To the design office,

We clean storage tanks for refineries and chemical plants. Today people go in with lances and shovels, and we want them out. Please design a tracked tank-cleaning robot, steered from outside the manway, that breaks up settled sludge with water jets and takes it away by suction. We expect to need about 20 a year.

It goes in through a round 600 mm manway and may weigh 250 kg at most, because a small site hoist lifts it. It should drive at 2 km/h. The mouth must reach 300 mm below the tank floor, for sumps, and 750 mm above it, for sludge banks, with 25 kg of sludge and hose drag at its edge. The jets must work high on a bank and also right in front of the mouth.

Our trailer stands up to 20 m from the robot. It has a water pump (200 bar, 55 l/min), a hydraulic power pack (160 bar, 20 l/min), a 7 bar air compressor and a generator. The vacuum truck draws at 0.9 bar vacuum through a 4 inch hose with a cam-and-groove coupling.

The vapour can be explosive, so nothing in the tank may spark or collect static. The work is outdoors and wet, from -20 to +60 °C. If a supply line fails, anything raised must stay up. We must be able to drag a dead robot out with 2.5 kN, straight back or at 45 degrees. Wearing parts should be changed on site with hand tools.

The builder is a general machinery firm. It casts through two foundries, machines, folds, cuts, welds and paints in house, and has suppliers for mouldings, forgings, printed parts, heat treatment, springs, and electrical and fluid-power equipment.

Regards,
Tank services

# The design

**Power that cannot spark**

The explosive vapour settles the first question. Electric drives would need flameproof housings, and their weight comes out of the 250 kg. Air at 7 bar is safe but weak: the arm needs up to about 9 kN from its lift cylinder, which takes a 128 mm bore (9,000 / 0.7 = 12,900 mm²). Oil at a working 140 bar, with 20 bar left for line losses, gives 17.6 kN from a 40 mm bore. So everything that moves is hydraulic. The control valves stay outside, and the robot carries no electrical part.

**Getting through the ring**

A 600 mm circle trades width against height. Two tracks 430 mm over their belts sit on a chord 209 mm below the centre, √(300² - 215²), which leaves 509 mm above the sole. At 500 mm wide only 466 mm would be left. I take bought rubber belts 150 mm wide, 72 mm pitch and 35 links, with 130 mm between them.

The ten-tooth sprocket has a pitch radius of 114.6 mm, so 2 km/h is 46 rpm. A fast motor with a reducer would be long, and there is no length: an 80 mm orbital motor on each inner frame plate already leaves only 12 mm between the two. So a 160 cm³ wheel motor drives each sprocket directly. Two motors swallow 2 × 160 × 46 = 15 l/min plus leakage, within the 20. Each gives 300 N m, or 2.6 kN at the belt. Both together pull 5.2 kN against a robot weight of about 2.2 kN, so the tracks slip before the motors stall.

The belt pulls on the motor 50 mm outboard of the plate's middle. With the recoil spring at its stop that is 6.4 kN, or 320 N m. An 8 mm plate alone would see about 204 MPa; two welded ribs, 18 mm high, bring it to about 117. The motor's own bearings carry this load too, which its supplier must confirm.

The idler slides in a fork between rails, pushed by a spring with 14 mm of recoil. Backing off one nut lets it in by 27 mm, enough to lever a belt on. Road wheels and idlers run on sealed 6204 bearings behind lip seals and grease-packed labyrinths, since they work in grit. The hardened 420 spacers carry the seal lips.

At 20 robots a year, patterns for castings would serve few pieces. Frames, chassis and arm are laser-cut S355 plate, welded and painted, with pivots and dowel holes reamed after welding. Wheels and hubs are turned C45. Sprockets and idler rims are 15 mm wear steel of 450 HB. The suction head and the jet block are 316. The mouth's lip and the soles of the tail's runners are phosphor bronze.

**Reaching the sump and the bank**

A single boom meets the floor at one distance and one pitch. With two joints the lip can be drawn about 180 mm over the floor while the tracks stand, and the mouth pitched to suit. No slewing ring is needed, because the tracks turn the head sideways.

The shoulder is 225 mm up. The boom is 408 mm between pivots, and the elbow is 618 mm from the lip. Fully raised, the lip stands at 225 + 408 sin 52° + 618 sin 28.1° = 838 mm. Fully lowered it is at 225 - 618 sin 74° = -369 mm.

At full reach, 1.00 m from the shoulder, 25 kg needs about 250 N m and the arm's own weight some 375 more. The lift cylinder works a 75 mm crank whose effective lever is shortest, 66 mm, at the top: 17.6 kN × 0.066 = 1,160 N m. The elbow needs about 340 N m with the forearm level. Its cylinder has the same bore, and at its worst end a lever of 52 mm gives 920 N m. Counterbalance valves sit on both barrels, so a burst hose doesn't drop the arm.

The arm and its cylinders turn on 20 mm pins of hardened 420 in greased bronze bushes. At 160 bar a cylinder pin carries 20.1 kN; its bending moment of about 136 N m over 785 mm³ is 173 MPa.

The arm can also press the lip down until the tracks lift, which I put at 1,100 N. Steel could strike sparks there, so under the mouth's 6 mm floor sits a lip of non-sparking phosphor bronze, 10 mm thick and bevelled from below to a 3 mm edge. At the floor's edge, 12 mm behind its own, it is 7.4 mm thick: 1,100 N on 50 mm of its width bend it with 29 MPa. Should a corner catch a weld seam, the push is up to 2.2 kN, the robot's whole weight. Of the lip's four M6 screws the outermost then bears about 2.6 kN, or 127 MPa in shear. Their tips end 4 mm inside the bronze. The throat opens about 8,100 mm², against 7,850 in the 100 mm pipe, so it doesn't choke the line.

**Aiming the water**

Fixed nozzles can't serve both the bank and the mouth. I put ten 0.8 mm nozzles, five forward and five down, in one milled 316 block that swings through 140 degrees. A cylinder and crank would lose two thirds of its lever at the ends (cos 70° = 0.34), so a helical rotary actuator does it, with its own bearings and stops.

At 200 bar the water leaves at about 200 m/s, and 0.92 kg/s gives 183 N of reaction. Even if it all acted on the lower row, 0.17 m from the axis, that is 31 N m. Block and bracket, about 13 kg, add at most some 25. The actuator gives 130 N m.

**Hoses over a moving arm**

A 4 inch hose is 116 mm outside, and the boom is 88 mm between its plates, so the hose goes over the arm. It is cut for the lowest pose, where I estimate its bend at R 175 against the 170 it bears, which is close and must be measured on the first robot. At the rear it meets a 104 × 2 mm stainless pipe welded between the tail arms, which takes the truck hose's drag straight into the chassis.

Five pairs of oil hoses start from one multi-coupler below that pipe. The tilt pair is clamped midway between the belts; the jet pair runs inside the boom plate and under two saddles. The water hose hangs free from the suction hose's crown to a swivel on the jet block. Antistatic belts and hose, with an earth path from the umbilical through pipe and hose helix to the head, drain static.

**Building and servicing it**

The tail bolts to the chassis with four M10. The lift cylinder slides in from the front, and the arm is built on the bench and pinned on. Each track unit hangs on two dowels and is held by one M16 and two M12 from outside. Then come adjuster, idler, belt, head and hoses. With the belt off, road wheels drop out of open slots once their bolts are undone. The suction hose sits under bolt clamps, and nozzles, lip and soles unscrew.

**What holds and what doesn't**

- Manway: missed without help, and to be tried in a 600 mm ring. The widest piece, the hood at 444 mm, must pass between 7 and 411 mm above the sole. With the boom down the suction hose still stands about 565 mm high, so someone presses it down at the rim, or the head is dipped once it is through. To spare that hand, an antistatic strap, drawn tight and let go from outside, must do the pressing. Its anchors and its release are still to be worked out, and the trial must show that it doesn't bend the hose under R 170.
- Mass: I budget 200 kg, but adding up the pieces gives nearer 229. The 21 kg left under 250 must still take the oil and the missing parts, so the limit isn't shown to be met until they are added up; to be weighed. Lifting eyes for the hoist aren't drawn yet.
- Speed: 2 km/h met with warm oil, on 16.6 of the 20 l/min. In frost it is missed: the robot creeps until the lines warm up. A loop-back coupler, not in the model yet, comes with the robot: it closes the umbilical's lines on themselves, and the power pack warms them before each job.
- Cold and heat, -20 to +60 °C: to be tested, above all on the rubber belts and the hoses.
- Reach: met, 838 above for 750 and 369 below for 300.
- Payload of 25 kg: met at both joints through their travel: 625 of 1,160 N m at the shoulder, 340 of 920 at the elbow. Tipping at full reach is still to be worked out.
- Jets high and low: met by the 140 degree swing: in the drawn pose the forward row turns from 49 degrees below level to 91 above.
- Water, oil and vacuum supplies: matched. Ten 0.5 mm² nozzles at 200 m/s take 60 l/min, less about a tenth in losses, and the hose bears 0.9 bar vacuum. The line loss over 20 m is to be measured.
- Sparks and static: no electrics aboard, and the lip that scrapes is bronze. The tail's steel runners would touch the floor when the robot tips back, so each has a sole of the same bronze on its outer face, 8 mm thick and 8 mm lower than the steel. The steel jet block juts ahead of the lip and needs a bronze bumper. The truck hose's spiral guard is plain HDPE, which collects static: an antistatic one must replace it. Earth continuity, and the lip's scraping on the tank's floor, to be tested.
- Holding after a line failure: met for the arm by its valves. The jet is held only by oil trapped at the outside valves, so a burst jet hose lets the block sink: missed there. A double counterbalance valve must go on the actuator, where room is to be found.
- Recovery: an eye on the tail is sized for 2.5 kN both ways; at 45 degrees 1.77 kN × 68 mm bends its 8 mm bulkhead with about 157 MPa, under S355's 355; to be pull-tested. With its arm locked up a dead robot won't pass the manway: a release worked from outside must be added.
- Site service: met for belts, wheels, nozzles, hose, lip and soles. The pivots' bushes are pressed in by 0.06 mm, which holds each with about 15 kN. A screw puller, also undrawn, comes with the robot, and its M12 screw draws that with some 40 N m on a spanner: met. Missed for the mouth's floor, which is welded in and means a workshop repair; the bolted lip spares it the scraping. A bolted floor must still be designed.

The water hose is my least comfortable compromise. With the lip more than about 200 mm below the sole its loop leans on the right belt, so the tracks must stand still while the lip is below the sole. A seized swivel would bend the hose too tightly, so it is turned by hand before each job. Either could burst it at 200 bar: a hanger on the forearm must keep it off the belt and a bend limiter guard its end, both still to be worked out.

**What the model still lacks**

The model that follows doesn't have the strap, the jet's valve, the hanger and the bend limiter yet, nor the lifting eyes, bumper, antistatic guard, arm release, bolted floor, loop-back coupler and screw puller. All of them hold up its release.

design.py (build123d, millimetres) builds the pieces and their assembly, and ends with product, the parts list, where each made piece names the folder of its shop programs. Its other words: bodies: what moves as one, the first standing still; joins: how the copies of a body hold; joints: a tree, each at 0 in the pose drawn; stops: copies that meet at the end of a range; loops: pins that close a linkage; couples: gears, screws, belts and cables; rolls: how it runs on the floor; springs: their two ends; cables: drawn only; order: each copy with the way it comes from, and how far; show: about six seconds of the product at work; along: threaded on before the wire is fixed; slings: cloth or cord fast to two bodies; bends: pressed aside as the other moves; yearly: how many are made in a year; spec: the ratings, loads, sizes and flows of such a product; drives: what moves each axis; tools: tool points with their payload; tolerances: datums, sizes and fits that matter, by piece. Part 1 of 4:

FILE: design.py
"""Tracked tank cleaning robot: two rubber tracks, a two-joint hydraulic arm, a suction mouth and a swinging jet block.

x runs forward from the sprocket axis, z up from the floor; the right side is -y.
Flat plates lie in their own XY plane, centred on z = 0. Turned pieces stand along their own z.
"""
import math

from build123d import *


def sin(angle):
    return math.sin(math.radians(angle))


def cos(angle):
    return math.cos(math.radians(angle))


def tan(angle):
    return math.tan(math.radians(angle))


def go(point, angle, ahead, left=0):
    """The point that lies so far ahead of another at that angle, and so far to the left."""
    return (point[0] + ahead * cos(angle) - left * sin(angle), point[1] + ahead * sin(angle) + left * cos(angle))


def seen_from(origin, angle, point):
    """A point of the side view in a frame with that origin and angle."""
    return go((0, 0), -angle, point[0] - origin[0], point[1] - origin[1])


def heading(a, b):
    return math.degrees(math.atan2(b[1] - a[1], b[0] - a[0]))


def ring(count, diameter, start=0):
    return [go((0, 0), start + 360 * k / count, diameter / 2) for k in range(count)]


# ---------------------------------------------------------------- sizes: screws
CLEARANCE = {6: 6.6, 8: 9, 10: 11, 12: 13.5, 16: 17.5}
HEXAGON = {8: (13, 5.3), 10: (16, 6.4), 12: (18, 7.5), 16: (24, 10), 24: (36, 15)}
AXLE_WASHER, TIE_WASHER = (13, 24, 2.5), (17, 30, 3)

# ---------------------------------------------------------------- sizes: rubber track 150 x 72 x 35
SIDES = (-1, 1)
TRACK_Y, TRACK_W, TRACK_PITCH, TRACK_LINKS = 140, 150, 72, 35
LUG_H, LUG_EDGE, LUG_SLOPE, BELT_OUT, BELT_IN, BELT_PATH_W = 15, 8, 14, 13, 9, 96
HORN_H, HORN_T, HORN_Y = 22, 13, 17
TOOTH_HOLE = (34, 19)
SPROCKET_TEETH, WHEEL_T = 10, 15
SPROCKET_R = SPROCKET_TEETH * TRACK_PITCH / (2 * math.pi)
IDLER_R = SPROCKET_R + 8
SPROCKET = (0, LUG_H + BELT_OUT + SPROCKET_R)
IDLER = (887.5, LUG_H + BELT_OUT + IDLER_R)
TOOTH_TIP_R, TOOTH_ROOT_W, TOOTH_TIP_W = 123, 30, 13
WHEEL_SCREWS = ring(6, 100, 30)
SPROCKET_WINDOWS, IDLER_WINDOWS = (ring(10, 166, -90), 26), (ring(6, 160), 36)

# ---------------------------------------------------------------- sizes: track frame
FRAME_HALF, OUTER_T, INNER_T, ROOF_T, END_T, WEB_T = 46, 6, 8, 4, 10, 6
FRAME_REAR, FRAME_NOSE, FRAME_LOW, FRAME_TOP = 174, 908, 82, 226
FRAME_NOSE_CORNERS = [(872, FRAME_LOW, 5), (FRAME_NOSE, 116, 5), (FRAME_NOSE, 196, 5), (882, FRAME_TOP, 5)]
ROOF_Z, ROOF_END, WEB_X, WEB_LOW = 218, 740, 503, 140
WINDOW, WINDOW_SIZE, WINDOW_R = (587, 173), (146, 70), 16
COVER_SCREWS = [(493, 186), (671, 186)]
TIE_BOLT, TIE_TUBE = (405, 180), (32, 7)
DRIFT_HOLES = [(350, 130), (436, 130)]  # in line with the two dowels that locate the frame on the chassis
FRAME_SCREWS, FRAME_DOWEL, DOWEL_PROUD = [(540, 193), (572, 193)], (12, 24), 10  # the screws are reached through the window
DOWEL_SEAT, DOWEL_SLOT = FRAME_DOWEL[0] + 0.05, (15, 12.2)  # the rear dowel has a reamed hole; the front one's slot takes up what the two weldments differ by
INNER_WINDOW, INNER_WINDOW_SIZE = (265, 172), (120, 56)
RAIL_T, RAIL_H, RAIL_REAR, RAIL_NOSE, RAIL_GAP = 10, 22, 710, 921, 40
MOTOR_TAIL_R, MOTOR_PILOT, MOTOR_SCREWS = 76, 82.55, ring(4, 106.4, 45)  # the front flange of a short wheel motor
MOTOR_HOLES = [go(SPROCKET, 0, *p) for p in MOTOR_SCREWS]
RIB_T, RIB_H, RIB_FLARE, RIB_Z = 8, 18, 46, (90, 210)

# ---------------------------------------------------------------- sizes: wheels (across the track, + is outward)
ROLLER_D, ROLLER_W, ROLLER_WAIST, ROLLER_GROOVE, ROLLER_DISH = 120, 86, 64, 52, (100, 4)
TURNED_EDGE = 0.5  # the chamfer on the open edges of wheels, hubs and caps
ROLLERS = [(x, LUG_H + BELT_OUT + BELT_IN + ROLLER_D / 2) for x in (244, 560)]
BEARING = (20, 47, 14)  # 6204
SEAL_W, SPACER_D, SPACER_BORE, WHEEL_BORE, WHEEL_PRESS, AXLE_COLLAR, WHEEL_FLOAT = 7, 25, BEARING[0] + 0.1, 41, 0.02, 26, 0.2
SPACER_PLAY, AXLE_SHORT = 0.15, 0.5  # at each end; the axle is the shorter, so the bolts clamp spacers and inner rings to its collar
O_RING, O_GROOVE, O_GROOVE_AT = (17, 1.5), (17.7, 2), 4  # under each spacer, so far from the bearing
ROLLER_SEAT, IDLER_SEAT = 15, 7  # half the distance between the bearings
IDLER_HUB_D, IDLER_HUB_W, IDLER_FLANGE = 64, 62, (120, 10)
SEAL_LAND, SHIELD_STEP, SHIELD_D, SHIELD_GAP = 8.4, 46, 58, 0.7  # a spacer's flange makes a labyrinth with the wheel's bore and face
AXLE_THREAD, AXLE_DRILL = 22, 28  # depths
HUB_SPIGOT, HUB_FLANGE_D, HUB_DRUM_D, HUB_RECESS_D = 76, 132, 120, 72
HUB_INNER, HUB_FLANGE_END, HUB_FLOOR, HUB_END, HUB_THREAD, HUB_DRILL = -18, 25, 33, 47, 13, 18
CAP_T, CAP_SPIGOT, CAP_DISH = 5, (64, 8), (112, 1.5)
CAP_PRESS, PRY_GROOVE = 0.04, (104, 4)  # the groove behind the cap takes two levers
MOTOR_SHAFT, MOTOR_KEY, KEYWAY_TOP = 32, (10, 8, 45), 19.3  # DIN 6885 key 10 x 8
MOTOR_BODY, MOTOR_LENGTH, MOTOR_NOSE, MOTOR_PORTS, MOTOR_PORT_L = 104, 80, 32, (43, 68), 24
END_WASHER = (50, 6)

# ---------------------------------------------------------------- sizes: tensioner
FORK_HALF, FORK_T, FORK_H, FORK_NOSE, FORK_SINK = 35, 10, 38.8, 20, 22.8
YOKE_X, YOKE_T, YOKE_H = 756, 12, 72
SPRING_WIRE, SPRING_D, SPRING_FITTED, SPRING_FREE, SPRING_COILS, RECOIL = 12, 72, 93, 105, 4, 14  # 2.9 kN fitted, 6.4 kN at the stop
SPRING_PILOT, GUIDE_D, GUIDE_PILOT, SEAT_T = (46, 12), 26, 20, 8
GUIDE_L = SPRING_FITTED - SPRING_PILOT[1] - HEXAGON[16][1] - RECOIL  # it stops on the tension bolt's head
SEAT_X = YOKE_X - SPRING_FITTED - SEAT_T
SEAT_W, SEAT_SPIGOT, SEAT_PLAY = 68, 30, 1.5  # the seat plate goes in between the rails; its flat top slides so far under the frame's roof
ABUTMENT_X, ABUTMENT_T, ABUTMENT_HALF, ABUTMENT_LOW, ABUTMENT_STEP = 593, 15, 22, 131, 152  # its tongue dips between the road wheel's flanges
TENSION_BOLT_L, TENSION_NUT = 110, (14.8, 19.6)  # the nut stays behind the window; backed off, it lets the idler in by 27 for the belt

# ---------------------------------------------------------------- sizes: chassis
WALL_Y, WALL_T, PAD_T, FLOOR_T = 63, 8, 15, 4
CHASSIS_REAR, CHASSIS_NOSE, CHASSIS_LOW, CROSS_T, NOSE_H = 150, 600, 86, 10, 26
ANCHOR_X, ANCHOR_T, ANCHOR_H = 212, 15, 92
BRIDGE_X, BRIDGE_W, BRIDGE_Z = 428, 30, 224  # it carries the clip of the tilt cylinder's hoses, midway between the belts
HOSE_GATE_Z, HOSE_GATE_HALF, TAIL_FOOT_TOP = 196, 44, 222
TAIL_SCREWS = [(y, z) for y in (-36, 36) for z in (115, 172)]

# ---------------------------------------------------------------- sizes: tail and suction line
PIPE_D, PIPE_WALL, PIPE_L, PIPE_RISE, REAR_KNEE = 104, 2, 477, 3, (76, 246)  # the pipe is welded between the arms, and is the tail's backbone
TAIL_Y, TAIL_T, TAIL_LOW, BULKHEAD_X, BULKHEAD_T = PIPE_D / 2, 6, 199, -330, 8
CRADLE_X, CRADLE_LOW, CRADLE_TOP, CRADLE_KEEL, SADDLE_D = 62, 184, 222, (18, 168), PIPE_D + 0.5  # a key passes beside the keel to the tail's screws
FENDER_X, FENDER_Z, FENDER_W, FENDER_T, FENDER_TIES = (-150, 130), 300, 52, 4, (-70, 20)
SKID_LOW, SKID_TOP, SKID_L, SKID_T = 68, 100, 146, 8
SOLE_T, SOLE_PROUD, SOLE_SCREWS = 8, 8, [(-36, 84), (-104, 84)]  # bronze soles on the runners' outer faces
UMBILICAL_Z, COUPLER_D, COUPLER_PILOT, COUPLER_SCREWS = 138, 124, 94, ring(4, 110, 45)
OIL_PORTS, OIL_NIPPLE_D, OIL_NIPPLE_L = ring(10, 76, 18), 12, (20, 50)  # short and long by turns, so that a spanner gets at each nut
DRIVE_PORTS, DRIVE_D, UMBILICAL_D = [(1, 0), (8, 9)], 16, 46  # the DN10 lines of the right and the left motor
WATER_PORT, EARTH_STUD, EYE, WATER_THREAD = (-92, 275), (38, 206), (88, 258), (24, 1.5, 22)
STUB_L, HOSE_TAIL_L, REAR_SPIGOT_ANGLE, HEAD_SPIGOT_ANGLE = 20, 56, 20, -42
BARB_ROOT, BARB_D, BARB_PITCH = 103, 104.5, 12  # for 4 inch hose
HOSE_BORE, HOSE_CORE, HOSE_D, HOSE_PITCH, HOSE_START, CUFFS = 102, 107, 116, 14, 22, (40, 26)
# The hose is cut long enough for the arm's lowest pose. With the arm raised, its slack bows to the left
HOSE_ARCH = [(243, 9, 334), (304, 34, 426), (351, 71, 525), (423, 97, 609), (523, 98, 663), (632, 69, 680), (738, 24, 676), (848, -4, 664), (955, -6, 624)]
HOSE_TIES = (500, 865)  # along the hose from its rear tail
CLAMP_W, CLAMP_T, CLAMP_PITCH = 18, 1.5, 20
SWIVEL_L, TRAIL_ANGLE, TRAIL_L, TRAIL_START = 150, 186, 540, 98
PIPE_ANGLE, KNEE_MITRE = 180 - PIPE_RISE, (PIPE_RISE + REAR_SPIGOT_ANGLE) / 2

# ---------------------------------------------------------------- sizes: boom and carrier
SHOULDER, BOOM_ANGLE, BOOM_L = (508, 225), 42, 408
ELBOW = go(SHOULDER, BOOM_ANGLE, BOOM_L)
BOOM_Y, BOOM_T, BOOM_WEB = 44, 8, (30, 130, 5)
BOOM_OUTLINE = [(-46, -6, 30), (112, -114, 60), (235, -56, 60), (428, -24, 60), (494, 27, 6), (186, 14, 30), (121, -21, 30), (-4, 46, 30)]
CROSS_TUBE, CROSS_TUBE_WALL = (138, -66), 6  # passes through the cranks; the boom plates close its ends
PIN_D, PIN_PLAY, PIN_TAIL, CENTRE_DEPTH, SPLIT_HOLE, SPLIT_WIRE = 20, 0.04, 8, 3, 3.5, 1.6
PIN_HEX, PIN_STOP, CIRCLIP_GROOVE, CIRCLIP_T = (27, 6), (12, 26, 6), (19, 1.3), 1.2  # groove to DIN 471
PIN_CROWN = [(PIN_HEX[0] - 1, 0), (PIN_HEX[0] + 6, 2)]  # the chamfer of a pin's head, as diameter and depth
TUBE_D, BUSH_D, BUSH_L, BUSH_FLANGE, BUSH_PRESS = 40, 25, 28, (36, 2.5), 0.06
BUSH_BORE, END_PLAY = PIN_D + 0.09, 0.5  # the bore closes by 0.05 in the tube
LUG_Y, LUG_T, LUG_R, EYE_W, EYE_D, EYE_BUSH = 16, 10, 22, 30, 38, (PIN_D + 0.06, 23)
LIFT_FOOT, LIFT_CRANK, TILT_FOOT = (262, 152), go((0, 0), -112, 75), (180, -122)  # the last two on the boom
CARRIER_ANGLE, CARRIER_FACE, FACE_T, TILT_LEVER = -4, 116, 12, (50, -36)
FACE_LOW, FACE_TOP, FACE_HALF, CHEEK_R, CHEEK_POINT = -46, 70, 33, 28, (96, 96)
FOREARM_SCREWS = [(0, -28), (0, 34), (0, 56)]
# Two saddles hold the jet's oil hoses flat on carrier and forearm, inside the boom plates' outer faces: the middle of each, and the way the hoses run there.
SADDLES, SADDLE_W, SADDLE_PITCH, SADDLE_SCREW, BAND_T = [((40, 8), -106), ((146, -116), -2)], 12, 14, 22, 2
SADDLE_SCREWS = [go(*saddle, 0, SADDLE_SCREW) for saddle in SADDLES]
LIFT_PIN = go(SHOULDER, BOOM_ANGLE, *LIFT_CRANK)
TILT_BASE = go(SHOULDER, BOOM_ANGLE, *TILT_FOOT)
TILT_PIN = go(ELBOW, CARRIER_ANGLE, *TILT_LEVER)
LIFT_ANGLE, TILT_ANGLE = heading(LIFT_FOOT, LIFT_PIN), heading(TILT_BASE, TILT_PIN)
BARREL_D, ROD_D, LIFT_BARREL, TILT_BARREL, ROD_NECK, ROD_SHORT = 50, 22, 187.9, 204, 30, 34  # the ends of the strokes are the arm's stops
BARREL_FROM, BORE_FROM = 28, 60  # between them the barrel's foot is solid
LIFT_VALVE, TILT_VALVE, VALVE_SIZE, VALVE_TOP, VALVE_PITCH, VALVE_PORT_L = 80, 140, (56, 50, 30), 50, 30, 18
GUARD_T, GUARD_HALF, GUARD_FRONT, GUARD_BACK, GUARD_FROM, GUARD_TO = 3, 27, 30, 36, 30, 211
GUARD_SCREWS = [(44, -5), (44, 17)]  # in the solid foot
GUARD_SLOT, GUARD_RIB, FRONT_RIB_Y = (16, 80, 118), (60, 62, 8, 6), 16

# ---------------------------------------------------------------- sizes: forearm and head
FOREARM_Y, FOREARM_T, LID_T, CHIN_X = 24.5, 8, 4, 82
FOREARM_RIDGE = [(128, 74), (204, -30)]
FOREARM_OUTLINE = [(CARRIER_FACE, FACE_LOW - 2), (CHIN_X, FACE_LOW - 2, 5), (CHIN_X + 12, -100, 20), (124, -104, 8), (132, -134, 6), (160, -134, 6), (170, -112, 8), (284, -114, 10),
                   (254, -68, 8), (224, -58, 10), (*FOREARM_RIDGE[1], 20), (*FOREARM_RIDGE[0], 8), (CARRIER_FACE, 74, 2)]
HEAD_BOLTS, HEAD_DOWELS, HEAD_DOWEL = [(196, -80), (248, -92)], [(172, -88), (226, -96)], (10, 20)
FLANGE, FLANGE_ANGLE, FLANGE_D, FLANGE_T = (1109, 494), -57, 200, 10
GASKET_T, FLANGE_GAP = 2, 1.6  # 12 N m on the screws squeezes the gasket by a fifth
FLANGE_SCREWS = ring(8, 182)
NECK_D, NECK_WALL, COLLAR_L, BEND_R, BEND_ANGLE = 159, 3, 62, 150, 30
NECK_BEAD = (6, 1.5, 310)  # the butt weld of collar and elbow: wide, high, and degrees round from lug to lug
NECK_GUSSETS, GUSSET_T, GUSSET_L = (67.5, -67.5, 157.5, -157.5), 6, 38
NECK_LUG_Y, NECK_LUG_T = 12.2, 12
HOSE_FLANGE = go(FLANGE, FLANGE_ANGLE, -FLANGE_GAP - FLANGE_T)
THROAT_ANGLE, THROAT_T, THROAT_R, THROAT_HALF = FLANGE_ANGLE + BEND_ANGLE, 5, 84, 90
BEND_START = go(FLANGE, FLANGE_ANGLE, COLLAR_L)
THROAT = go(BEND_START, FLANGE_ANGLE + BEND_ANGLE / 2, 2 * BEND_R * sin(BEND_ANGLE / 2))
LIP, MOUTH_ANGLE, MOUTH_H, MOUTH_T, BEND_IN = (1374, 273), -14, 70, 3, 4
MOUTH_REAR_HALF, MOUTH_HALF, MOUTH_KNEE, MOUTH_LAND = 82, 190, -50, 5
MOUTH_FLOOR_T = 6
LIP_PLATE_T, LIP_T, LIP_BEVEL, LIP_REAR, LIP_OUT = 10, 3, 20, -34, 12  # a bronze lip under the floor's front, bevelled from below to a thin edge
LIP_TOP, LIP_SCREWS, LIP_SINK = MOUTH_T - MOUTH_FLOOR_T, [(-18, y) for y in (-96, -32, 32, 96)], 13.8  # the screws lie ahead of the hood, open to a key
HOOD_NOTCH, HOOD_EAR, HOOD_RELIEF, BAFFLE_H = (-34, 106), (10, 222), 4, 32
THROAT_LEAN = MOUTH_ANGLE - THROAT_ANGLE
THROAT_FACE = seen_from(LIP, MOUTH_ANGLE, go(THROAT, THROAT_ANGLE, THROAT_T))


def throat_at(height):
    """The x of the throat plate's face, at that height in the mouth; it is negative, behind the lip."""
    return THROAT_FACE[0] + (height - THROAT_FACE[1]) * tan(THROAT_LEAN)


FLARE_FROM, FLARE_TO = (throat_at(MOUTH_T), MOUTH_REAR_HALF), (MOUTH_KNEE, MOUTH_HALF)
FLARE, FLARE_L = heading(FLARE_FROM, FLARE_TO), math.dist(FLARE_FROM, FLARE_TO)
FLOOR_RIM = [(throat_at(MOUTH_T), MOUTH_REAR_HALF + MOUTH_LAND + 1), (MOUTH_KNEE - 2, MOUTH_HALF + MOUTH_LAND, 10), (0, MOUTH_HALF + MOUTH_LAND, 2)]
HOOD_RIM = [(throat_at(MOUTH_H), MOUTH_REAR_HALF + MOUTH_LAND + 1), (-130, 150, 40), (-36, HOOD_EAR[1], 20), (*HOOD_EAR, 1), HOOD_NOTCH]
WING_ANGLE, WING_L = heading(HOOD_NOTCH, HOOD_EAR), math.dist(HOOD_NOTCH, HOOD_EAR)
SIDE_END = HOOD_NOTCH[0] + (MOUTH_HALF - MOUTH_T - HOOD_NOTCH[1]) / tan(WING_ANGLE) - MOUTH_T / sin(WING_ANGLE)

# ---------------------------------------------------------------- sizes: jet block and its swing
JET_AXIS, JET_CHEEK_Y, JET_CHEEK_T, JET_CHEEK_R = (1297, 440), -72, 10, 54
ACTUATOR_D, ACTUATOR_L, OUTPUT_D, OUTPUT_T, OUTPUT_SHAFT = 100, 128, 76, 8, 68
ACTUATOR_SCREWS, OUTPUT_SCREWS = ring(8, 84), ring(8, 54)
ACTUATOR_PORTS, PORT_ANGLE, PORT_RISE, PORT_L = [(-20, 0), (-7, 21)], 182, 38, 36
PORT_STEM, STUD_AF, STUD_CONE, PORT_WINDOW = (12, 1.5, 12), 17, (14, 1.5, 10, 17), 25  # ISO 8434-1 size 8L; the cheek's window takes a 17 socket
OIL_D, WATER_D, CLIP_AT, CLIP_ANGLE, CLIP_SIZE, CLIP_PITCH, CLIP_BOLT_OUT = 13, 22, (1199, 445), 14, (40, 20, 22), 20, 10
CLIP_Y = JET_CHEEK_Y - PORT_RISE + CLIP_SIZE[2] / 2
POST_D, POST_THREAD, POST_DRILL = 14, (6, 12), (5, 16)  # the clip's post on the neck elbow
BEND_CENTRE = go(BEND_START, FLANGE_ANGLE, 0, BEND_R)
POST_MITRE = round(math.degrees(math.asin((BEND_R - math.dist(BEND_CENTRE, CLIP_AT)) / (NECK_D / 2))))
POST_L = round(-CLIP_Y - NECK_D / 2 * cos(POST_MITRE), 1)
JET_IN_MOUTH = seen_from(LIP, MOUTH_ANGLE, JET_AXIS)
JET_GUSSET = (-6, 8, 52, 58)
BRACKET_T, BRACKET_R, SHELF_Z, SHELF_X, SHELF_NEAR, RISER_Y, RISER_T = 10, 50, 56, (6, 58), -50, 27, 8
BRACKET_Y = JET_CHEEK_Y + ACTUATOR_L + OUTPUT_T
BLOCK, BLOCK_ANGLE, BLOCK_T, BLOCK_DEPTH = (1452, 555), 22, 45, 88
BLOCK_END, BLOCK_FACET, BLOCK_BACK_HALF = (-32, 192), (-78, 128), 80
GALLERY_X, GALLERY_D, PLUG_THREAD = -17, 16.5, (18, 1.5, 14)  # M18 x 1.5
FRONT_NOZZLES, LOWER_NOZZLES, NOZZLE_THREAD = [72 * k for k in range(-2, 3)], [61 * k for k in range(-2, 3)], (10, 1, 8)
PORT_THREAD = NOZZLE_THREAD[2] + 5
INLET_FROM_CORNER, INLET_THREAD, INLET_DEPTH = 24, (22, 1.5, 14), 28  # M22 x 1.5; its tap drill runs on into the gallery
FACET_ANGLE = heading((BLOCK_END[0], -BLOCK_END[1]), (BLOCK_FACET[0], -BLOCK_FACET[1]))
INLET = go((BLOCK_END[0], -BLOCK_END[1]), FACET_ANGLE, INLET_FROM_CORNER)
INLET_ANGLE = FACET_ANGLE - 90
SWIVEL_REACH, SWIVEL_BEND, SWIVEL_ROLL, SWIVEL_OUT, FERRULE_L = 34, 52, -35, 18, 100
PAD_H, PAD_HALF, BLOCK_SCREWS, BLOCK_THREAD = 44, 62, (-49, 0, 49), (14, 19)
PAD = go(seen_from(JET_AXIS, 0, BLOCK), BLOCK_ANGLE, -BLOCK_DEPTH - BRACKET_T, BLOCK_T / 2)

BASE = (Align.CENTER, Align.CENTER, Align.MIN)
HANGING = (Align.CENTER, Align.CENTER, Align.MAX)


# ---------------------------------------------------------------- outlines
def joined(arcs):
    """A face from corners given as (start, middle, end); a sharp corner has no middle."""
    edges = []
    for (start, middle, end), following in zip(arcs, arcs[1:] + arcs[:1]):
        if middle:
            edges.append(Edge.make_three_point_arc(start, middle, end))
        if math.dist(end, following[0]) > 1e-6:
            edges.append(Edge.make_line(end, following[0]))
    face = Face(Wire(edges))
    return face if face.normal_at().Z > 0 else -face


def rounded(corners):
    """A polygon whose corners are (x, y) or (x, y, radius)."""
    arcs = []
    for before, here, after in zip(corners[-1:] + corners[:-1], corners, corners[1:] + corners[:1]):
        if len(here) == 2:
            arcs.append((here, None, here))
            continue
        way_in, way_out = heading(before, here), heading(here, after)
        turn = (way_out - way_in + 180) % 360 - 180
        radius, reach = math.copysign(here[2], turn), here[2] * tan(abs(turn) / 2)
        centre = go(here, way_in, -reach, radius)
        arcs.append((go(here, way_in, -reach), go(centre, way_in + turn / 2, 0, -radius), go(here, way_out, reach)))
    return joined(arcs)


def wrapped(circles):
    """The outline drawn tight round circles (x, y, radius), given anticlockwise."""
    ways = [heading(a, b) + math.degrees(math.asin((a[2] - b[2]) / math.dist(a[:2], b[:2]))) for a, b in zip(circles, circles[1:] + circles[:1])]
    arcs = []
    for circle, way_in, way_out in zip(circles, ways[-1:] + ways[:-1], ways):
        start, middle, end = (go(circle, way, 0, -circle[2]) for way in (way_in, way_in + (way_out - way_in) % 360 / 2, way_out))
        arcs.append((start, middle if circle[2] else None, end))
    return joined(arcs)


def both_sides(corners):
    """The corners of one half (y > 0) and of its mirror image."""
    return corners + [(c[0], -c[1], *c[2:]) for c in reversed(corners)]


def holes(places, diameter):
    """Round holes in the sketch at hand."""
    for x, y in places:
        add(Face(Wire.make_circle(diameter / 2, Plane((x, y, 0)))), mode=Mode.SUBTRACT)


def section(corners):
    """The half section of a turned piece, from (diameter, z) corners."""
    return Plane.XZ * rounded([(d / 2, z) for d, z in corners])


def drilled(diameter, depth, thread=None, point=140):
    """The half section of a blind hole below z = 0 with the drill's point; thread: (diameter, depth)."""
    mouth = [(thread[0], 0), (thread[0], -thread[1]), (diameter, -thread[1])] if thread else [(diameter, 0)]
    return [(0, 0), *mouth, (diameter, -depth), (0, -depth - diameter / 2 * tan(90 - point / 2))]


def bore(corners, place):
    """Cuts a turned hollow at that place out of the part at hand."""
    add(place * Solid.revolve(section(corners), 360, Axis.Z), mode=Mode.SUBTRACT)


def aimed(point, way, x_way=None):
    """A place whose z axis points that way."""
    return Location(Plane(origin=point, z_dir=way, x_dir=x_way))


# ---------------------------------------------------------------- track unit
def belt_outline(beyond):
    return wrapped([(*SPROCKET, SPROCKET_R + beyond), (*IDLER, IDLER_R + beyond)])


def on_belt(links):
    """The place on the belt's pitch line so many links on from under the sprocket: x along the belt, z outward."""
    slope = 2 * heading(SPROCKET, IDLER)
    rear, front, run = SPROCKET_R * math.radians(180 - slope), IDLER_R * math.radians(180 + slope), IDLER[0]
    s = links % TRACK_LINKS * (rear + front + 2 * run) / TRACK_LINKS
    if s < rear:
        centre, radius, angle, ahead = SPROCKET, SPROCKET_R, -90 - math.degrees(s / SPROCKET_R), 0
    elif s < rear + run:
        centre, radius, angle, ahead = SPROCKET, SPROCKET_R, 90 + slope, s - rear
    elif s < rear + run + front:
        centre, radius, angle, ahead = IDLER, IDLER_R, 90 + slope - math.degrees((s - rear - run) / IDLER_R), 0
    else:
        centre, radius, angle, ahead = IDLER, IDLER_R, -90, s - rear - run - front
    return aimed((*go(centre, angle, radius, -ahead), 0), (cos(angle), sin(angle), 0), (sin(angle), -cos(angle), 0))


def make_track():
    with BuildPart() as lug:
        with BuildSketch(Plane.XY.offset(BELT_OUT - 4)):
            add(rounded([(-27, 79), (-31, 46), (-17, 9), (19, 9), (30, 40), (24, 79)]))
        extrude(amount=LUG_H + 5, taper=26)
        split(bisect_by=Plane((0, TRACK_W / 2, BELT_OUT + LUG_EDGE), z_dir=(0, -sin(LUG_SLOPE), -cos(LUG_SLOPE))))
    with BuildPart() as horn:
        with BuildSketch(Plane.XZ):
            add(rounded([(-16, -BELT_IN + 2), (-5, -BELT_IN - HORN_H), (5, -BELT_IN - HORN_H), (16, -BELT_IN + 2)]))
        extrude(amount=HORN_T / 2, both=True)
    with BuildPart() as track:
        with BuildSketch():
            add(belt_outline(BELT_OUT))
            add(belt_outline(0), mode=Mode.SUBTRACT)
        extrude(amount=TRACK_W / 2, both=True)
        # staggered lugs that fall away toward the edges, trimmed to the tread and to the belt's edges
        add([on_belt(k + half / 2) * Rot(0, 0, 180 * half) * lug.part for k in range(TRACK_LINKS) for half in (0, 1)])
        extrude(belt_outline(BELT_OUT + LUG_H), amount=TRACK_W / 2, both=True, mode=Mode.INTERSECT)
        # wheel path, guide horns and the holes for the sprocket's teeth
        with BuildSketch():
            add(belt_outline(1))
            add(belt_outline(-BELT_IN), mode=Mode.SUBTRACT)
        extrude(amount=BELT_PATH_W / 2, both=True)
        add([on_belt(k + 0.5) * Pos(0, side * HORN_Y) * horn.part for k in range(TRACK_LINKS) for side in SIDES])
        with Locations(*[on_belt(k) for k in range(TRACK_LINKS)]):
            Box(*TOOTH_HOLE, 2 * (BELT_OUT + LUG_H + 2), mode=Mode.SUBTRACT)
    return track.part


def make_outer_plate():
    with BuildPart() as plate:
        with BuildSketch():
            add(rounded([(FRAME_REAR, FRAME_LOW), *FRAME_NOSE_CORNERS, (FRAME_REAR, FRAME_TOP)]))
            with Locations(WINDOW):
                RectangleRounded(*WINDOW_SIZE, WINDOW_R, mode=Mode.SUBTRACT)
            holes(ROLLERS, CLEARANCE[12])
            holes([TIE_BOLT], CLEARANCE[16])
            holes(DRIFT_HOLES, 13)
            holes(COVER_SCREWS, 10)
        extrude(amount=OUTER_T / 2, both=True)
    return plate.part


def make_inner_plate():
    low, top = SPROCKET[1] - MOTOR_TAIL_R, SPROCKET[1] + MOTOR_TAIL_R
    with BuildPart() as plate:
        with BuildSketch():
            add(rounded([(-MOTOR_TAIL_R, low, 70), (60, low, 60), (130, FRAME_LOW, 60), *FRAME_NOSE_CORNERS, (130, FRAME_TOP, 60), (60, top, 60), (-MOTOR_TAIL_R, top, 70)]))
            with Locations(INNER_WINDOW):
                RectangleRounded(*INNER_WINDOW_SIZE, WINDOW_R, mode=Mode.SUBTRACT)
            holes([SPROCKET], MOTOR_PILOT + 0.35)
            holes(MOTOR_HOLES + FRAME_SCREWS, CLEARANCE[12])
            holes(DRIFT_HOLES[:1], DOWEL_SEAT)
            with Locations(DRIFT_HOLES[1]):
                SlotOverall(*DOWEL_SLOT, mode=Mode.SUBTRACT)
            with Locations(*[(x, FRAME_LOW) for x, _ in ROLLERS]):  # open below, so that a wheel drops out with its inner bolt
                SlotCenterToCenter(2 * (ROLLERS[0][1] - FRAME_LOW), CLEARANCE[12], rotation=90, mode=Mode.SUBTRACT)
            holes([TIE_BOLT], CLEARANCE[16])
        extrude(amount=INNER_T / 2, both=True)
    return plate.part


def make_motor_rib():
    """Stiffens the inner plate from the motor to the frame's end, inside the belt's horns."""
    end = FRAME_REAR - END_T
    with BuildPart() as rib:
        with BuildSketch():
            add(rounded([(-30, 0), (end - 4, 0), (end, 4), (end, RIB_FLARE), (end - 6, RIB_FLARE), (end - 46, RIB_H, 30), (0, RIB_H, 30), (-30, 5)]))
        extrude(amount=RIB_T / 2, both=True)
    return rib.part


def make_frame_roof():
    with BuildPart() as roof:
        with BuildSketch():
            Rectangle(ROOF_END - FRAME_REAR, 2 * FRAME_HALF, align=(Align.MIN, Align.CENTER))
        extrude(amount=ROOF_T / 2, both=True)
    return roof.part


def make_frame_end():
    with BuildPart() as end:
        with BuildSketch():
            add(rounded([(-FRAME_HALF, FRAME_LOW - 2), (FRAME_HALF + OUTER_T + 5, FRAME_LOW - 2, 3), (FRAME_HALF + OUTER_T + 5, FRAME_TOP + 1, 3),
                         (FRAME_HALF - 12, FRAME_TOP + 1), (FRAME_HALF - 16, ROOF_Z + ROOF_T), (-FRAME_HALF, ROOF_Z + ROOF_T)]))
        extrude(amount=END_T / 2, both=True)
    return end.part


def make_frame_web():
    with BuildPart() as web:
        with BuildSketch():
            Rectangle(2 * FRAME_HALF, ROOF_Z - WEB_LOW, align=(Align.CENTER, Align.MIN))
        extrude(amount=WEB_T / 2, both=True)
    return web.part


def make_abutment():
    with BuildPart() as abutment:
        with BuildSketch():
            add(rounded([(-FRAME_HALF, ABUTMENT_STEP), (-ABUTMENT_HALF, ABUTMENT_STEP, 3), (-ABUTMENT_HALF, ABUTMENT_LOW, 12), (ABUTMENT_HALF, ABUTMENT_LOW, 12),
                         (ABUTMENT_HALF, ROOF_Z), (-FRAME_HALF, ROOF_Z)]))
            holes([(0, IDLER[1])], CLEARANCE[16])
        extrude(amount=ABUTMENT_T / 2, both=True)
    return abutment.part


def make_guide_rail():
    with BuildPart() as rail:
        with BuildSketch():
            add(rounded(both_sides([(RAIL_REAR, RAIL_H / 2), (RAIL_NOSE, RAIL_H / 2, 7)])))
        extrude(amount=RAIL_T / 2, both=True)
    return rail.part


def make_tie_tube():
    with BuildPart() as tube:
        with BuildSketch():
            Circle(TIE_TUBE[0] / 2)
            Circle(TIE_TUBE[0] / 2 - TIE_TUBE[1], mode=Mode.SUBTRACT)
        extrude(amount=FRAME_HALF, both=True)
    return tube.part


def make_sprocket():
    root = SPROCKET_R - BELT_IN
    with BuildPart() as sprocket:
        with BuildSketch():
            Circle(root)
            with PolarLocations(0, SPROCKET_TEETH, -90):
                add(rounded(both_sides([(root - 3, TOOTH_ROOT_W / 2), (TOOTH_TIP_R, TOOTH_TIP_W / 2, 4)])))
            holes([(0, 0)], HUB_SPIGOT + 0.3)
            holes(*SPROCKET_WINDOWS)
            holes(WHEEL_SCREWS, CLEARANCE[10])
        extrude(amount=WHEEL_T / 2, both=True)
    return sprocket.part


def make_sprocket_hub():
    face, neck, drum_end = WHEEL_T / 2, PRY_GROOVE[0], HUB_END - PRY_GROOVE[1]
    with BuildPart() as hub:
        revolve(section([(MOTOR_SHAFT + 2, HUB_INNER), (HUB_SPIGOT - 2, HUB_INNER), (HUB_SPIGOT, HUB_INNER + 1), (HUB_SPIGOT, face),
                         (HUB_FLANGE_D - 2 * TURNED_EDGE, face), (HUB_FLANGE_D, face + TURNED_EDGE), (HUB_FLANGE_D, HUB_FLANGE_END - 2), (HUB_FLANGE_D - 4, HUB_FLANGE_END),
                         (HUB_DRUM_D, HUB_FLANGE_END), (HUB_DRUM_D, drum_end - TURNED_EDGE), (HUB_DRUM_D - 2 * TURNED_EDGE, drum_end), (neck, drum_end), (neck, HUB_END),
                         (HUB_RECESS_D + 2, HUB_END), (HUB_RECESS_D, HUB_END - 1), (HUB_RECESS_D, HUB_FLOOR), (MOTOR_SHAFT, HUB_FLOOR), (MOTOR_SHAFT, HUB_INNER + 1)]), Axis.Z)
        with Locations((0, 0, HUB_INNER)):
            Box(KEYWAY_TOP, MOTOR_KEY[0], HUB_FLOOR - HUB_INNER, align=(Align.MIN, Align.CENTER, Align.MIN), mode=Mode.SUBTRACT)
        for x, y in WHEEL_SCREWS:
            bore(drilled(8.5, HUB_DRILL, (10, HUB_THREAD)), aimed((x, y, face), (0, 0, -1)))
    return hub.part


def make_hub_cap():
    """Its spigot is knurled."""
    seat = HUB_RECESS_D + CAP_PRESS
    with BuildPart() as cap:
        revolve(section([(0, 0), (CAP_SPIGOT[0], 0), (CAP_SPIGOT[0], -CAP_SPIGOT[1]), (seat - 2, -CAP_SPIGOT[1]), (seat, 1 - CAP_SPIGOT[1]), (seat, 0),
                         (HUB_DRUM_D - 2 * TURNED_EDGE, 0), (HUB_DRUM_D, TURNED_EDGE), (HUB_DRUM_D, CAP_T - 1), (HUB_DRUM_D - 2, CAP_T),
                         (CAP_DISH[0] + 2 * TURNED_EDGE, CAP_T), (CAP_DISH[0], CAP_T - TURNED_EDGE), (CAP_DISH[0], CAP_T - CAP_DISH[1]), (0, CAP_T - CAP_DISH[1])]), Axis.Z)
    return cap.part


def make_end_washer():
    with BuildPart() as washer:
        with BuildSketch():
            Circle(END_WASHER[0] / 2)
            holes([(0, 0)], CLEARANCE[10])
        extrude(amount=END_WASHER[1] / 2, both=True)
    return washer.part


MOTOR_FACE = -FRAME_HALF - INNER_T
SHAFT_END, KEY_MIDDLE = HUB_FLOOR - 0.5, (HUB_INNER + HUB_FLOOR) / 2


def make_track_motor():
    with BuildPart() as case:
        with BuildSketch():
            RectangleRounded(MOTOR_BODY, MOTOR_BODY, 12)
        extrude(amount=-22)
        with BuildSketch():
            RectangleRounded(MOTOR_BODY, MOTOR_BODY, 30)
        extrude(amount=-MOTOR_LENGTH)
        revolve(section([(0, 0), (MOTOR_PILOT, 0), (MOTOR_PILOT, 12), (74, 16), (74, MOTOR_NOSE - 2), (70, MOTOR_NOSE), (0, MOTOR_NOSE)]), Axis.Z)
        Cylinder(20.1, MOTOR_NOSE, align=BASE, mode=Mode.SUBTRACT)
        with Locations(*MOTOR_SCREWS):
            Cylinder(6, 18, align=HANGING, mode=Mode.SUBTRACT)
        with Locations(*[aimed((-MOTOR_BODY / 2, 0, -depth), (-1, 0, 0)) for depth in MOTOR_PORTS]):
            Cylinder(10, MOTOR_PORT_L, align=BASE)
    return case.part


def make_motor_shaft():
    with BuildPart() as shaft:
        revolve(section([(0, MOTOR_FACE + 0.2), (40, MOTOR_FACE + 0.2), (40, HUB_INNER), (MOTOR_SHAFT - 0.02, HUB_INNER), (MOTOR_SHAFT - 0.02, SHAFT_END - 1),
                         (MOTOR_SHAFT - 2, SHAFT_END), (10, SHAFT_END), (10, SHAFT_END - 22), (0, SHAFT_END - 22)]), Axis.Z)
        with BuildSketch(Plane((MOTOR_SHAFT / 2 - 5, 0, KEY_MIDDLE), x_dir=(0, 0, 1), z_dir=(1, 0, 0))):
            SlotOverall(MOTOR_KEY[2], MOTOR_KEY[0])
        extrude(amount=6, mode=Mode.SUBTRACT)
    return shaft.part


def make_key():
    with BuildPart() as key:
        with BuildSketch(Plane((MOTOR_SHAFT / 2 - 5, 0, KEY_MIDDLE), x_dir=(0, 0, 1), z_dir=(1, 0, 0))):
            SlotOverall(MOTOR_KEY[2], MOTOR_KEY[0])
        extrude(amount=MOTOR_KEY[1])
    return key.part


def bearing_bore(end, seat):
    """The bore of a wheel from its upper end down: a seat for bearing and seal at each end."""
    fit = BEARING[1] - WHEEL_PRESS
    upper = [(fit + 1, end), (fit, end - 0.5), (fit, seat - WHEEL_FLOAT), (WHEEL_BORE, seat - WHEEL_FLOAT)]
    return upper + [(WHEEL_BORE, -seat), (fit, -seat), (fit, 0.5 - end), (fit + 1, -end)]


def make_road_wheel():
    half, floor = ROLLER_W / 2, ROLLER_W / 2 - ROLLER_DISH[1]
    flank = [(ROLLER_WAIST, ROLLER_GROOVE / 2), (ROLLER_D - 2 * TURNED_EDGE, ROLLER_GROOVE / 2), (ROLLER_D, ROLLER_GROOVE / 2 + TURNED_EDGE), (ROLLER_D, half - 2), (ROLLER_D - 4, half),
             (ROLLER_DISH[0] + 2 * TURNED_EDGE, half), (ROLLER_DISH[0], half - TURNED_EDGE), (ROLLER_DISH[0], floor)]
    with BuildPart() as wheel:
        revolve(section([(d, -z) for d, z in reversed(flank)] + flank + bearing_bore(floor, ROLLER_SEAT)), Axis.Z)
    return wheel.part


def axle(half, seat, thread, core):
    journal, near, (root, width) = BEARING[0] + 0.01, seat + BEARING[2] + O_GROOVE_AT, O_GROOVE
    end = [(AXLE_COLLAR, seat), (journal, seat), (journal, near), (root, near), (root, near + width), (journal, near + width), (journal, half - 1), (journal - 2, half)]
    with BuildPart() as part:
        revolve(section([(0, -half)] + [(d, -z) for d, z in reversed(end)] + end + [(0, half)]), Axis.Z)
        for way in SIDES:
            bore(drilled(core, AXLE_DRILL, (thread, AXLE_THREAD)), aimed((0, 0, way * half), (0, 0, way)))
    return part.part


def make_wheel_axle():
    return axle(FRAME_HALF - SPACER_PLAY - AXLE_SHORT, ROLLER_SEAT, 12, 10.2)


def make_idler_axle():
    return axle(FORK_HALF - SPACER_PLAY - AXLE_SHORT, IDLER_SEAT, 10, 8.5)


def spacer(length, shield):
    """Clamps a bearing on its axle. Its hardened land runs in the seal; its flange, from shield on, keeps the grit off the seal and bears on the frame.
    The chamfers lead it through the seal and over the O-ring."""
    with BuildPart() as part:
        revolve(section([(SPACER_BORE + 1.2, 0), (SPACER_D - 0.8, 0), (SPACER_D, 1.2), (SPACER_D, SEAL_LAND - 0.6), (SPACER_D + 1.2, SEAL_LAND), (SHIELD_STEP, SEAL_LAND),
                         (SHIELD_STEP, shield - 0.6), (SHIELD_STEP + 1.2, shield), (SHIELD_D, shield), (SHIELD_D, length - 1), (SHIELD_D - 2, length),
                         (SPACER_BORE + 1, length), (SPACER_BORE, length - 0.5), (SPACER_BORE, 1.5)]), Axis.Z)
    return part.part


def make_wheel_spacer():
    bearing = ROLLER_SEAT + BEARING[2]
    return spacer(FRAME_HALF - SPACER_PLAY - bearing, ROLLER_W / 2 - ROLLER_DISH[1] + SHIELD_GAP - bearing)


def make_idler_spacer():
    bearing = IDLER_SEAT + BEARING[2]
    return spacer(FORK_HALF - SPACER_PLAY - bearing, IDLER_HUB_W / 2 + SHIELD_GAP - bearing)


def make_idler_hub():
    half, face = IDLER_HUB_W / 2, WHEEL_T / 2
    with BuildPart() as hub:
        revolve(section([(IDLER_HUB_D - 2, -half), (IDLER_HUB_D, 1 - half), (IDLER_HUB_D, face), (IDLER_FLANGE[0], face), (IDLER_FLANGE[0], face + IDLER_FLANGE[1]),
                         (IDLER_HUB_D, face + IDLER_FLANGE[1]), (IDLER_HUB_D, half - 1), (IDLER_HUB_D - 2, half), *bearing_bore(half, IDLER_SEAT)]), Axis.Z)
        with Locations(*WHEEL_SCREWS):
            Cylinder(5, IDLER_HUB_W, mode=Mode.SUBTRACT)
    return hub.part


def make_idler_rim():
    with BuildPart() as rim:
        with BuildSketch():
            Circle(IDLER_R - BELT_IN)
            holes([(0, 0)], IDLER_HUB_D + 0.3)
            holes(*IDLER_WINDOWS)
            holes(WHEEL_SCREWS, CLEARANCE[10])
        extrude(amount=WHEEL_T / 2, both=True)
    return rim.part


def make_fork_arm():
    with BuildPart() as arm:
        with BuildSketch():
            add(rounded(both_sides([(YOKE_X - IDLER[0], FORK_H / 2), (FORK_NOSE, FORK_H / 2, 12)])))
        extrude(amount=FORK_T / 2, both=True)
        with Locations((0, 0, FORK_T / 2)):
            CounterSinkHole(CLEARANCE[10] / 2, FORK_SINK / 2, counter_sink_angle=90)
    return arm.part


def make_fork_yoke():
    with BuildPart() as yoke:
        with BuildSketch():
            add(rounded([(x * w, y * h) for x, y in ((1, 1), (-1, 1), (-1, -1), (1, -1)) for w, h in [(FORK_HALF, FORK_H / 2), (FORK_HALF - 12, YOKE_H / 2)][::x * y]]))
            holes([(0, 0)], GUIDE_PILOT + 0.3)
        extrude(amount=YOKE_T / 2, both=True)
    return yoke.part


def make_spring_guide():
    pilot, high = SPRING_PILOT
    with BuildPart() as guide:
        revolve(section([(0, 4 - YOKE_T), (GUIDE_PILOT - 2, 4 - YOKE_T), (GUIDE_PILOT, 5 - YOKE_T), (GUIDE_PILOT, 0), (pilot, 0), (pilot, high - 2), (pilot - 4, high),
                         (GUIDE_D, high), (GUIDE_D, GUIDE_L - 1), (GUIDE_D - 2, GUIDE_L), (0, GUIDE_L)]), Axis.Z)
    return guide.part


def make_spring_seat():
    """Welded into the seat plate. The tension bolt is screwed through it and locked at 100 N m, with its head inside the spring."""
    pilot, top = SPRING_PILOT[0], SEAT_T + SPRING_PILOT[1]
    with BuildPart() as seat:
        revolve(section([(16, 0), (SEAT_SPIGOT - 4, 0), (SEAT_SPIGOT, 2), (SEAT_SPIGOT, SEAT_T), (pilot, SEAT_T), (pilot, top - 2), (pilot - 4, top), (16, top)]), Axis.Z)
    return seat.part


def make_seat_plate():
    """Bears the spring. Its flat top slides under the frame's roof, so that the tension bolt can't turn with its nut."""
    half, top = SEAT_W / 2, ROOF_Z - SEAT_PLAY - IDLER[1]
    with BuildPart() as plate:
        with BuildSketch():
            add(wrapped([(0, 0, half), (half - 2, top - 2, 2), (2 - half, top - 2, 2)]))
            holes([(0, 0)], SEAT_SPIGOT + 0.3)
        extrude(amount=SEAT_T / 2, both=True)
    return plate.part


def make_recoil_spring():
    """Its ends are closed and ground flat."""
    with BuildPart() as spring:
        Cylinder(SPRING_D / 2, SPRING_FITTED, align=BASE)
        Cylinder(SPRING_D / 2 - SPRING_WIRE, SPRING_FITTED, align=BASE, mode=Mode.SUBTRACT)
    return spring.part


# ---------------------------------------------------------------- chassis
FLOOR_TOP = CHASSIS_LOW + FLOOR_T
WALL_WINDOWS = [(LIFT_FOOT, 36), (LIFT_PIN, 36), ((486, 128), 50), ((186, 150), 36)]  # the first two let the lift cylinder's pins in


def make_chassis_wall():
    nose, (x, z) = CHASSIS_NOSE + 16, SHOULDER
    with BuildPart() as wall:
        with BuildSketch():
            add(rounded([(CHASSIS_REAR, FRAME_LOW, 3), (nose, FRAME_LOW, 8), (nose, 130, 20), (x + 88, 212, 20), (x + 24, z + 27, 28), (x - 34, z + 27, 12), (x - 46, BRIDGE_Z, 8),
                         (BRIDGE_X - BRIDGE_W, BRIDGE_Z, 60), (CHASSIS_REAR, 212, 3)]))
            holes([SHOULDER], PIN_D)
            for place, diameter in WALL_WINDOWS:
                holes([place], diameter)
            holes(FRAME_SCREWS + DRIFT_HOLES + [TIE_BOLT], 16)
        extrude(amount=WALL_T / 2, both=True)
    return wall.part


def make_chassis_pad():
    with BuildPart() as pad:
        with BuildSketch():
            add(wrapped([*((*p, 17) for p in DRIFT_HOLES), (*TIE_BOLT, 24)]))
            holes(DRIFT_HOLES, FRAME_DOWEL[0])
            holes([TIE_BOLT], 16)
        extrude(amount=PAD_T / 2, both=True)
    return pad.part

def make_front_pad():
    with BuildPart() as pad:
        with BuildSketch():
            add(wrapped([(*p, 15) for p in FRAME_SCREWS]))
            holes(FRAME_SCREWS, 12)
        extrude(amount=PAD_T / 2, both=True)
    return pad.part


def make_chassis_floor():
    with BuildPart() as floor:
        with BuildSketch():
            Rectangle(CHASSIS_NOSE - CHASSIS_REAR - CROSS_T, 2 * WALL_Y, align=(Align.MIN, Align.CENTER))
            holes([(26, 0)], 36)  # drains
            with Locations((150, 0), (270, 0), (390, 0)):
                SlotOverall(80, 50, mode=Mode.SUBTRACT)
        extrude(amount=FLOOR_T / 2, both=True)
    return floor.part


def make_chassis_rear():
    with BuildPart() as rear:
        with BuildSketch():
            add(rounded([(-WALL_Y, CHASSIS_LOW), (WALL_Y, CHASSIS_LOW), (WALL_Y, HOSE_GATE_Z), (-WALL_Y, HOSE_GATE_Z)]))
            holes(TAIL_SCREWS, 10)
        extrude(amount=CROSS_T / 2, both=True)
    return rear.part


def make_chassis_nose():
    with BuildPart() as nose:
        with BuildSketch():
            Rectangle(2 * WALL_Y, NOSE_H, align=(Align.CENTER, Align.MIN))
        extrude(amount=CROSS_T / 2, both=True)
    return nose.part


def make_clip_bridge():
    """Lies across both walls, above the lift cylinder."""
    with BuildPart() as bridge:
        with BuildSketch():
            RectangleRounded(BRIDGE_W, 2 * (WALL_Y + WALL_T), 3)
            holes([(0, 0)], POST_THREAD[0])
        extrude(amount=CROSS_T / 2, both=True)
    return bridge.part


def make_anchor_plate():
    with BuildPart() as anchor:
        with BuildSketch():
            Rectangle(2 * WALL_Y, ANCHOR_H, align=(Align.CENTER, Align.MIN))
        extrude(amount=ANCHOR_T / 2, both=True)
    return anchor.part


def make_anchor_lug():
    back = ANCHOR_X + ANCHOR_T - LIFT_FOOT[0]
    with BuildPart() as lug:
        with BuildSketch():
            add(wrapped([(0, 0, LUG_R), (back, 27, 0), (back, -40, 0)]))
            holes([(0, 0)], PIN_D)
        extrude(amount=LUG_T / 2, both=True)
    return lug.part


# ---------------------------------------------------------------- tail
TAIL_FOOT_X = CHASSIS_REAR - CROSS_T
TAIL_OUTLINE = [(BULKHEAD_X, SKID_LOW + 4), (-320, SKID_LOW + 4, 4), (-292, 228, 30), (57, TAIL_LOW, 35), (57, 150, 10), (TAIL_FOOT_X, 112), (TAIL_FOOT_X, TAIL_FOOT_TOP - 4),
                (84, 230, 12), (74, 262, 20), (90, 358, 14), (-6, 365, 30), (-235, 296, 30), (BULKHEAD_X, 274)]


def pipe_z(x):
    """The height of the rear pipe's axis."""
    return REAR_KNEE[1] + (REAR_KNEE[0] - x) * tan(PIPE_RISE)


def make_tail_arm():
    with BuildPart() as arm:
        with BuildSketch():
            add(rounded(TAIL_OUTLINE))
            add(rounded([(-125, pipe_z(-125) + 10, 8), (-40, pipe_z(-40) + 10, 20), (4, FENDER_Z - 8, 20), (60, FENDER_Z - 8, 8), (68, 339, 8), (-4, 344, 20), (-125, 307, 8)]), mode=Mode.SUBTRACT)
        extrude(amount=TAIL_T / 2, both=True)
    return arm.part


def make_tail_foot():
    half = TAIL_Y + TAIL_T + 4
    side = [(half, 98, 8), (half, TAIL_FOOT_TOP, 2), (HOSE_GATE_HALF, TAIL_FOOT_TOP, 2), (HOSE_GATE_HALF - 18, HOSE_GATE_Z, 10)]
    with BuildPart() as foot:
        with BuildSketch():
            add(rounded(side + [(-y, z, r) for y, z, r in reversed(side)]))
            holes(TAIL_SCREWS, CLEARANCE[10])
        extrude(amount=CROSS_T / 2, both=True)
    return foot.part


def make_pipe_cradle():
    side = [(*CRADLE_KEEL, 12), (TAIL_Y - 12, CRADLE_LOW, 12), (TAIL_Y, CRADLE_LOW), (TAIL_Y, CRADLE_TOP)]
    with BuildPart() as cradle:
        with BuildSketch():
            add(rounded(side + [(-y, *rest) for y, *rest in reversed(side)]))
            holes([(0, pipe_z(CRADLE_X))], SADDLE_D)
        extrude(amount=CROSS_T / 2, both=True)
    return cradle.part


def make_hose_fender():
    """A shelf over the belt, to which the pressure hoses are tied; y runs outward from the tail arm."""
    rear, front = FENDER_X
    with BuildPart() as fender:
        with BuildSketch():
            add(rounded([(rear, 0), (front, 0, 4), (front, FENDER_W, 16), (rear, FENDER_W, 16)]))
        extrude(amount=FENDER_T / 2, both=True)
    return fender.part


def make_tail_skid():
    """A runner whose bronze sole meets the floor before the oil coupler does."""
    with BuildPart() as skid:
        with BuildSketch():
            add(rounded([(0, SKID_LOW), (0, SKID_TOP), (-SKID_L, SKID_TOP, 3), (-SKID_L, SKID_TOP - 10, 3), (34 - SKID_L, SKID_LOW, 40)]))
            holes(SOLE_SCREWS, 8)
        extrude(amount=SKID_T / 2, both=True)
    return skid.part


def make_skid_sole():
    """Stands proud of its runner below and behind, so that bronze meets the floor."""
    low, rear = SKID_LOW - SOLE_PROUD, -SKID_L - SOLE_PROUD
    with BuildPart() as sole:
        with BuildSketch():
            add(rounded([(-12, low, 3), (-12, SKID_TOP - 3, 3), (rear, SKID_TOP - 3, 3), (rear, SKID_TOP - 18, 3), (rear + 34, low, 40)]))
            holes(SOLE_SCREWS, CLEARANCE[8])
        extrude(amount=SOLE_T / 2, both=True)
    return sole.part


def make_bulkhead():
    wing = [(66, SKID_LOW, 4), (66, 195, 20), (116, 226, 18), (116, 298, 18)]
    with BuildPart() as bulkhead:
        with BuildSketch():
            add(rounded(wing + [(-y, z, r) for y, z, r in reversed(wing)]))
            with Locations((0, pipe_z(BULKHEAD_X - BULKHEAD_T / 2) + PIPE_D / 2)):  # the pipe's saddle, open at the top
                SlotCenterToCenter(PIPE_D, SADDLE_D, rotation=90, mode=Mode.SUBTRACT)
            holes([(0, UMBILICAL_Z)], COUPLER_PILOT + 0.5)
            holes([go((0, UMBILICAL_Z), 0, *p) for p in COUPLER_SCREWS], 8)
            holes([WATER_PORT], WATER_THREAD[0] + 1)
            holes([EARTH_STUD], 8)
        extrude(amount=BULKHEAD_T / 2, both=True)
    return bulkhead.part


def make_recovery_eye():
    with BuildPart() as eye:
        with BuildSketch():
            add(wrapped([(34, 0, 24), (0, 28, 0), (0, -28, 0)]))
            holes([(34, 0)], 24)
        extrude(amount=CROSS_T / 2, both=True)
    return eye.part


def mitred_pipe(length, mitre):
    """Suction tube along z; the end at z = 0 is cut back by the mitre on its +x side."""
    with BuildPart() as pipe:
        with BuildSketch(Plane.XY.offset(-30)):
            Circle(PIPE_D / 2)
            Circle(PIPE_D / 2 - PIPE_WALL, mode=Mode.SUBTRACT)
        extrude(amount=length + 30)
        split(bisect_by=Plane((0, 0, 0), z_dir=(-sin(mitre), 0, cos(mitre))))
    return pipe.part


def make_rear_pipe():
    return mitred_pipe(PIPE_L, KNEE_MITRE)


def make_rear_spigot():
    return mitred_pipe(STUB_L, KNEE_MITRE)


def make_head_spigot():
    return mitred_pipe(STUB_L, HEAD_SPIGOT_ANGLE - FLANGE_ANGLE)


def barbs(start, end):
    """The corners of a hose tail's outside, on to its tip at the end."""
    teeth = [corner for z in range(start + 4, end - BARB_PITCH, BARB_PITCH) for corner in ((BARB_ROOT, z), (BARB_D, z), (BARB_ROOT, z + BARB_PITCH - 4))]
    return [(BARB_ROOT, start), *teeth, (BARB_ROOT, end - 4), (HOSE_BORE - 0.5, end), (PIPE_D - 2 * PIPE_WALL, end)]


def make_hose_tail():
    weld_end = HOSE_START - STUB_L
    with BuildPart() as tail:
        revolve(section([(PIPE_D - 2 * PIPE_WALL, 0), (PIPE_D, 0), (PIPE_D, weld_end), *barbs(weld_end, HOSE_TAIL_L)]), Axis.Z)
    return tail.part


def make_pipe_swivel():
    """Along z from the pipe's end; the ball joint lets the 4 inch cam-and-groove nose droop."""
    with BuildPart() as swivel:
        revolve(section([(100, 0), (PIPE_D, 0), (PIPE_D, 14), (118, 26), (132, 50), (136, 52), (136, 74), (128, 76), (128, 118), (134, 120), (134, 140), (126, SWIVEL_L), (106, SWIVEL_L), (106, 130), (100, 120)]), Axis.Z)
        with Locations(Pos(0, 0, SWIVEL_L) * Rot(0, PIPE_ANGLE - TRAIL_ANGLE, 0)):
            add(Solid.revolve(section([(100, -10), (119.5, -10), (119.5, 34), (111, 38), (111, 46), (119.5, 50), (119.5, 64), (100, 64)]), 360, Axis.Z))
    return swivel.part


def make_hose_coupler():
    with BuildPart() as coupler:
        revolve(section([(119.6, 12), (138, 12), (142, 16), (142, 26), (134, 28), (134, 68), (140, 70), (140, 80), (120, 96), *barbs(96, 176), (100, 64), (119.6, 64)]), Axis.Z)
        for side in SIDES:  # cam arms
            with BuildSketch(Plane.YZ):
                add(rounded([(side * y, z, 3) for y, z in [(64, 28), (84, 30), (86, 52), (80, 120), (72, 120), (74, 58), (64, 56)]]))
            extrude(amount=8, both=True)
            with Locations(Pos(0, side * 75, 42) * Rot(0, 90, 0)):  # their ears and pivot pins
                Box(22, 20, 30)
                Cylinder(4.5, 36)
    return coupler.part


HOSE_ENDS = [(REAR_KNEE, REAR_SPIGOT_ANGLE), (HOSE_FLANGE, HEAD_SPIGOT_ANGLE + 180)]
HOSE_TIP = STUB_L + HOSE_TAIL_L


def hose_arch():
    """The suction hose's centre line, from the tip of one hose tail to the other."""
    (rear, up), (head, back) = HOSE_ENDS
    points = (xyz(go(rear, up, HOSE_TIP)), *HOSE_ARCH, xyz(go(head, back, HOSE_TIP)))
    return Edge.make_spline([Vector(p) for p in points], [Vector(way(up)), -Vector(way(back))], scale=False)


def hose_section(arch, share):
    """The plane across the hose at that share of its length; x points to the left, y to the hose's top."""
    return Plane(arch @ share, x_dir=Vector(0, 0, 1).cross(arch % share), z_dir=arch % share)
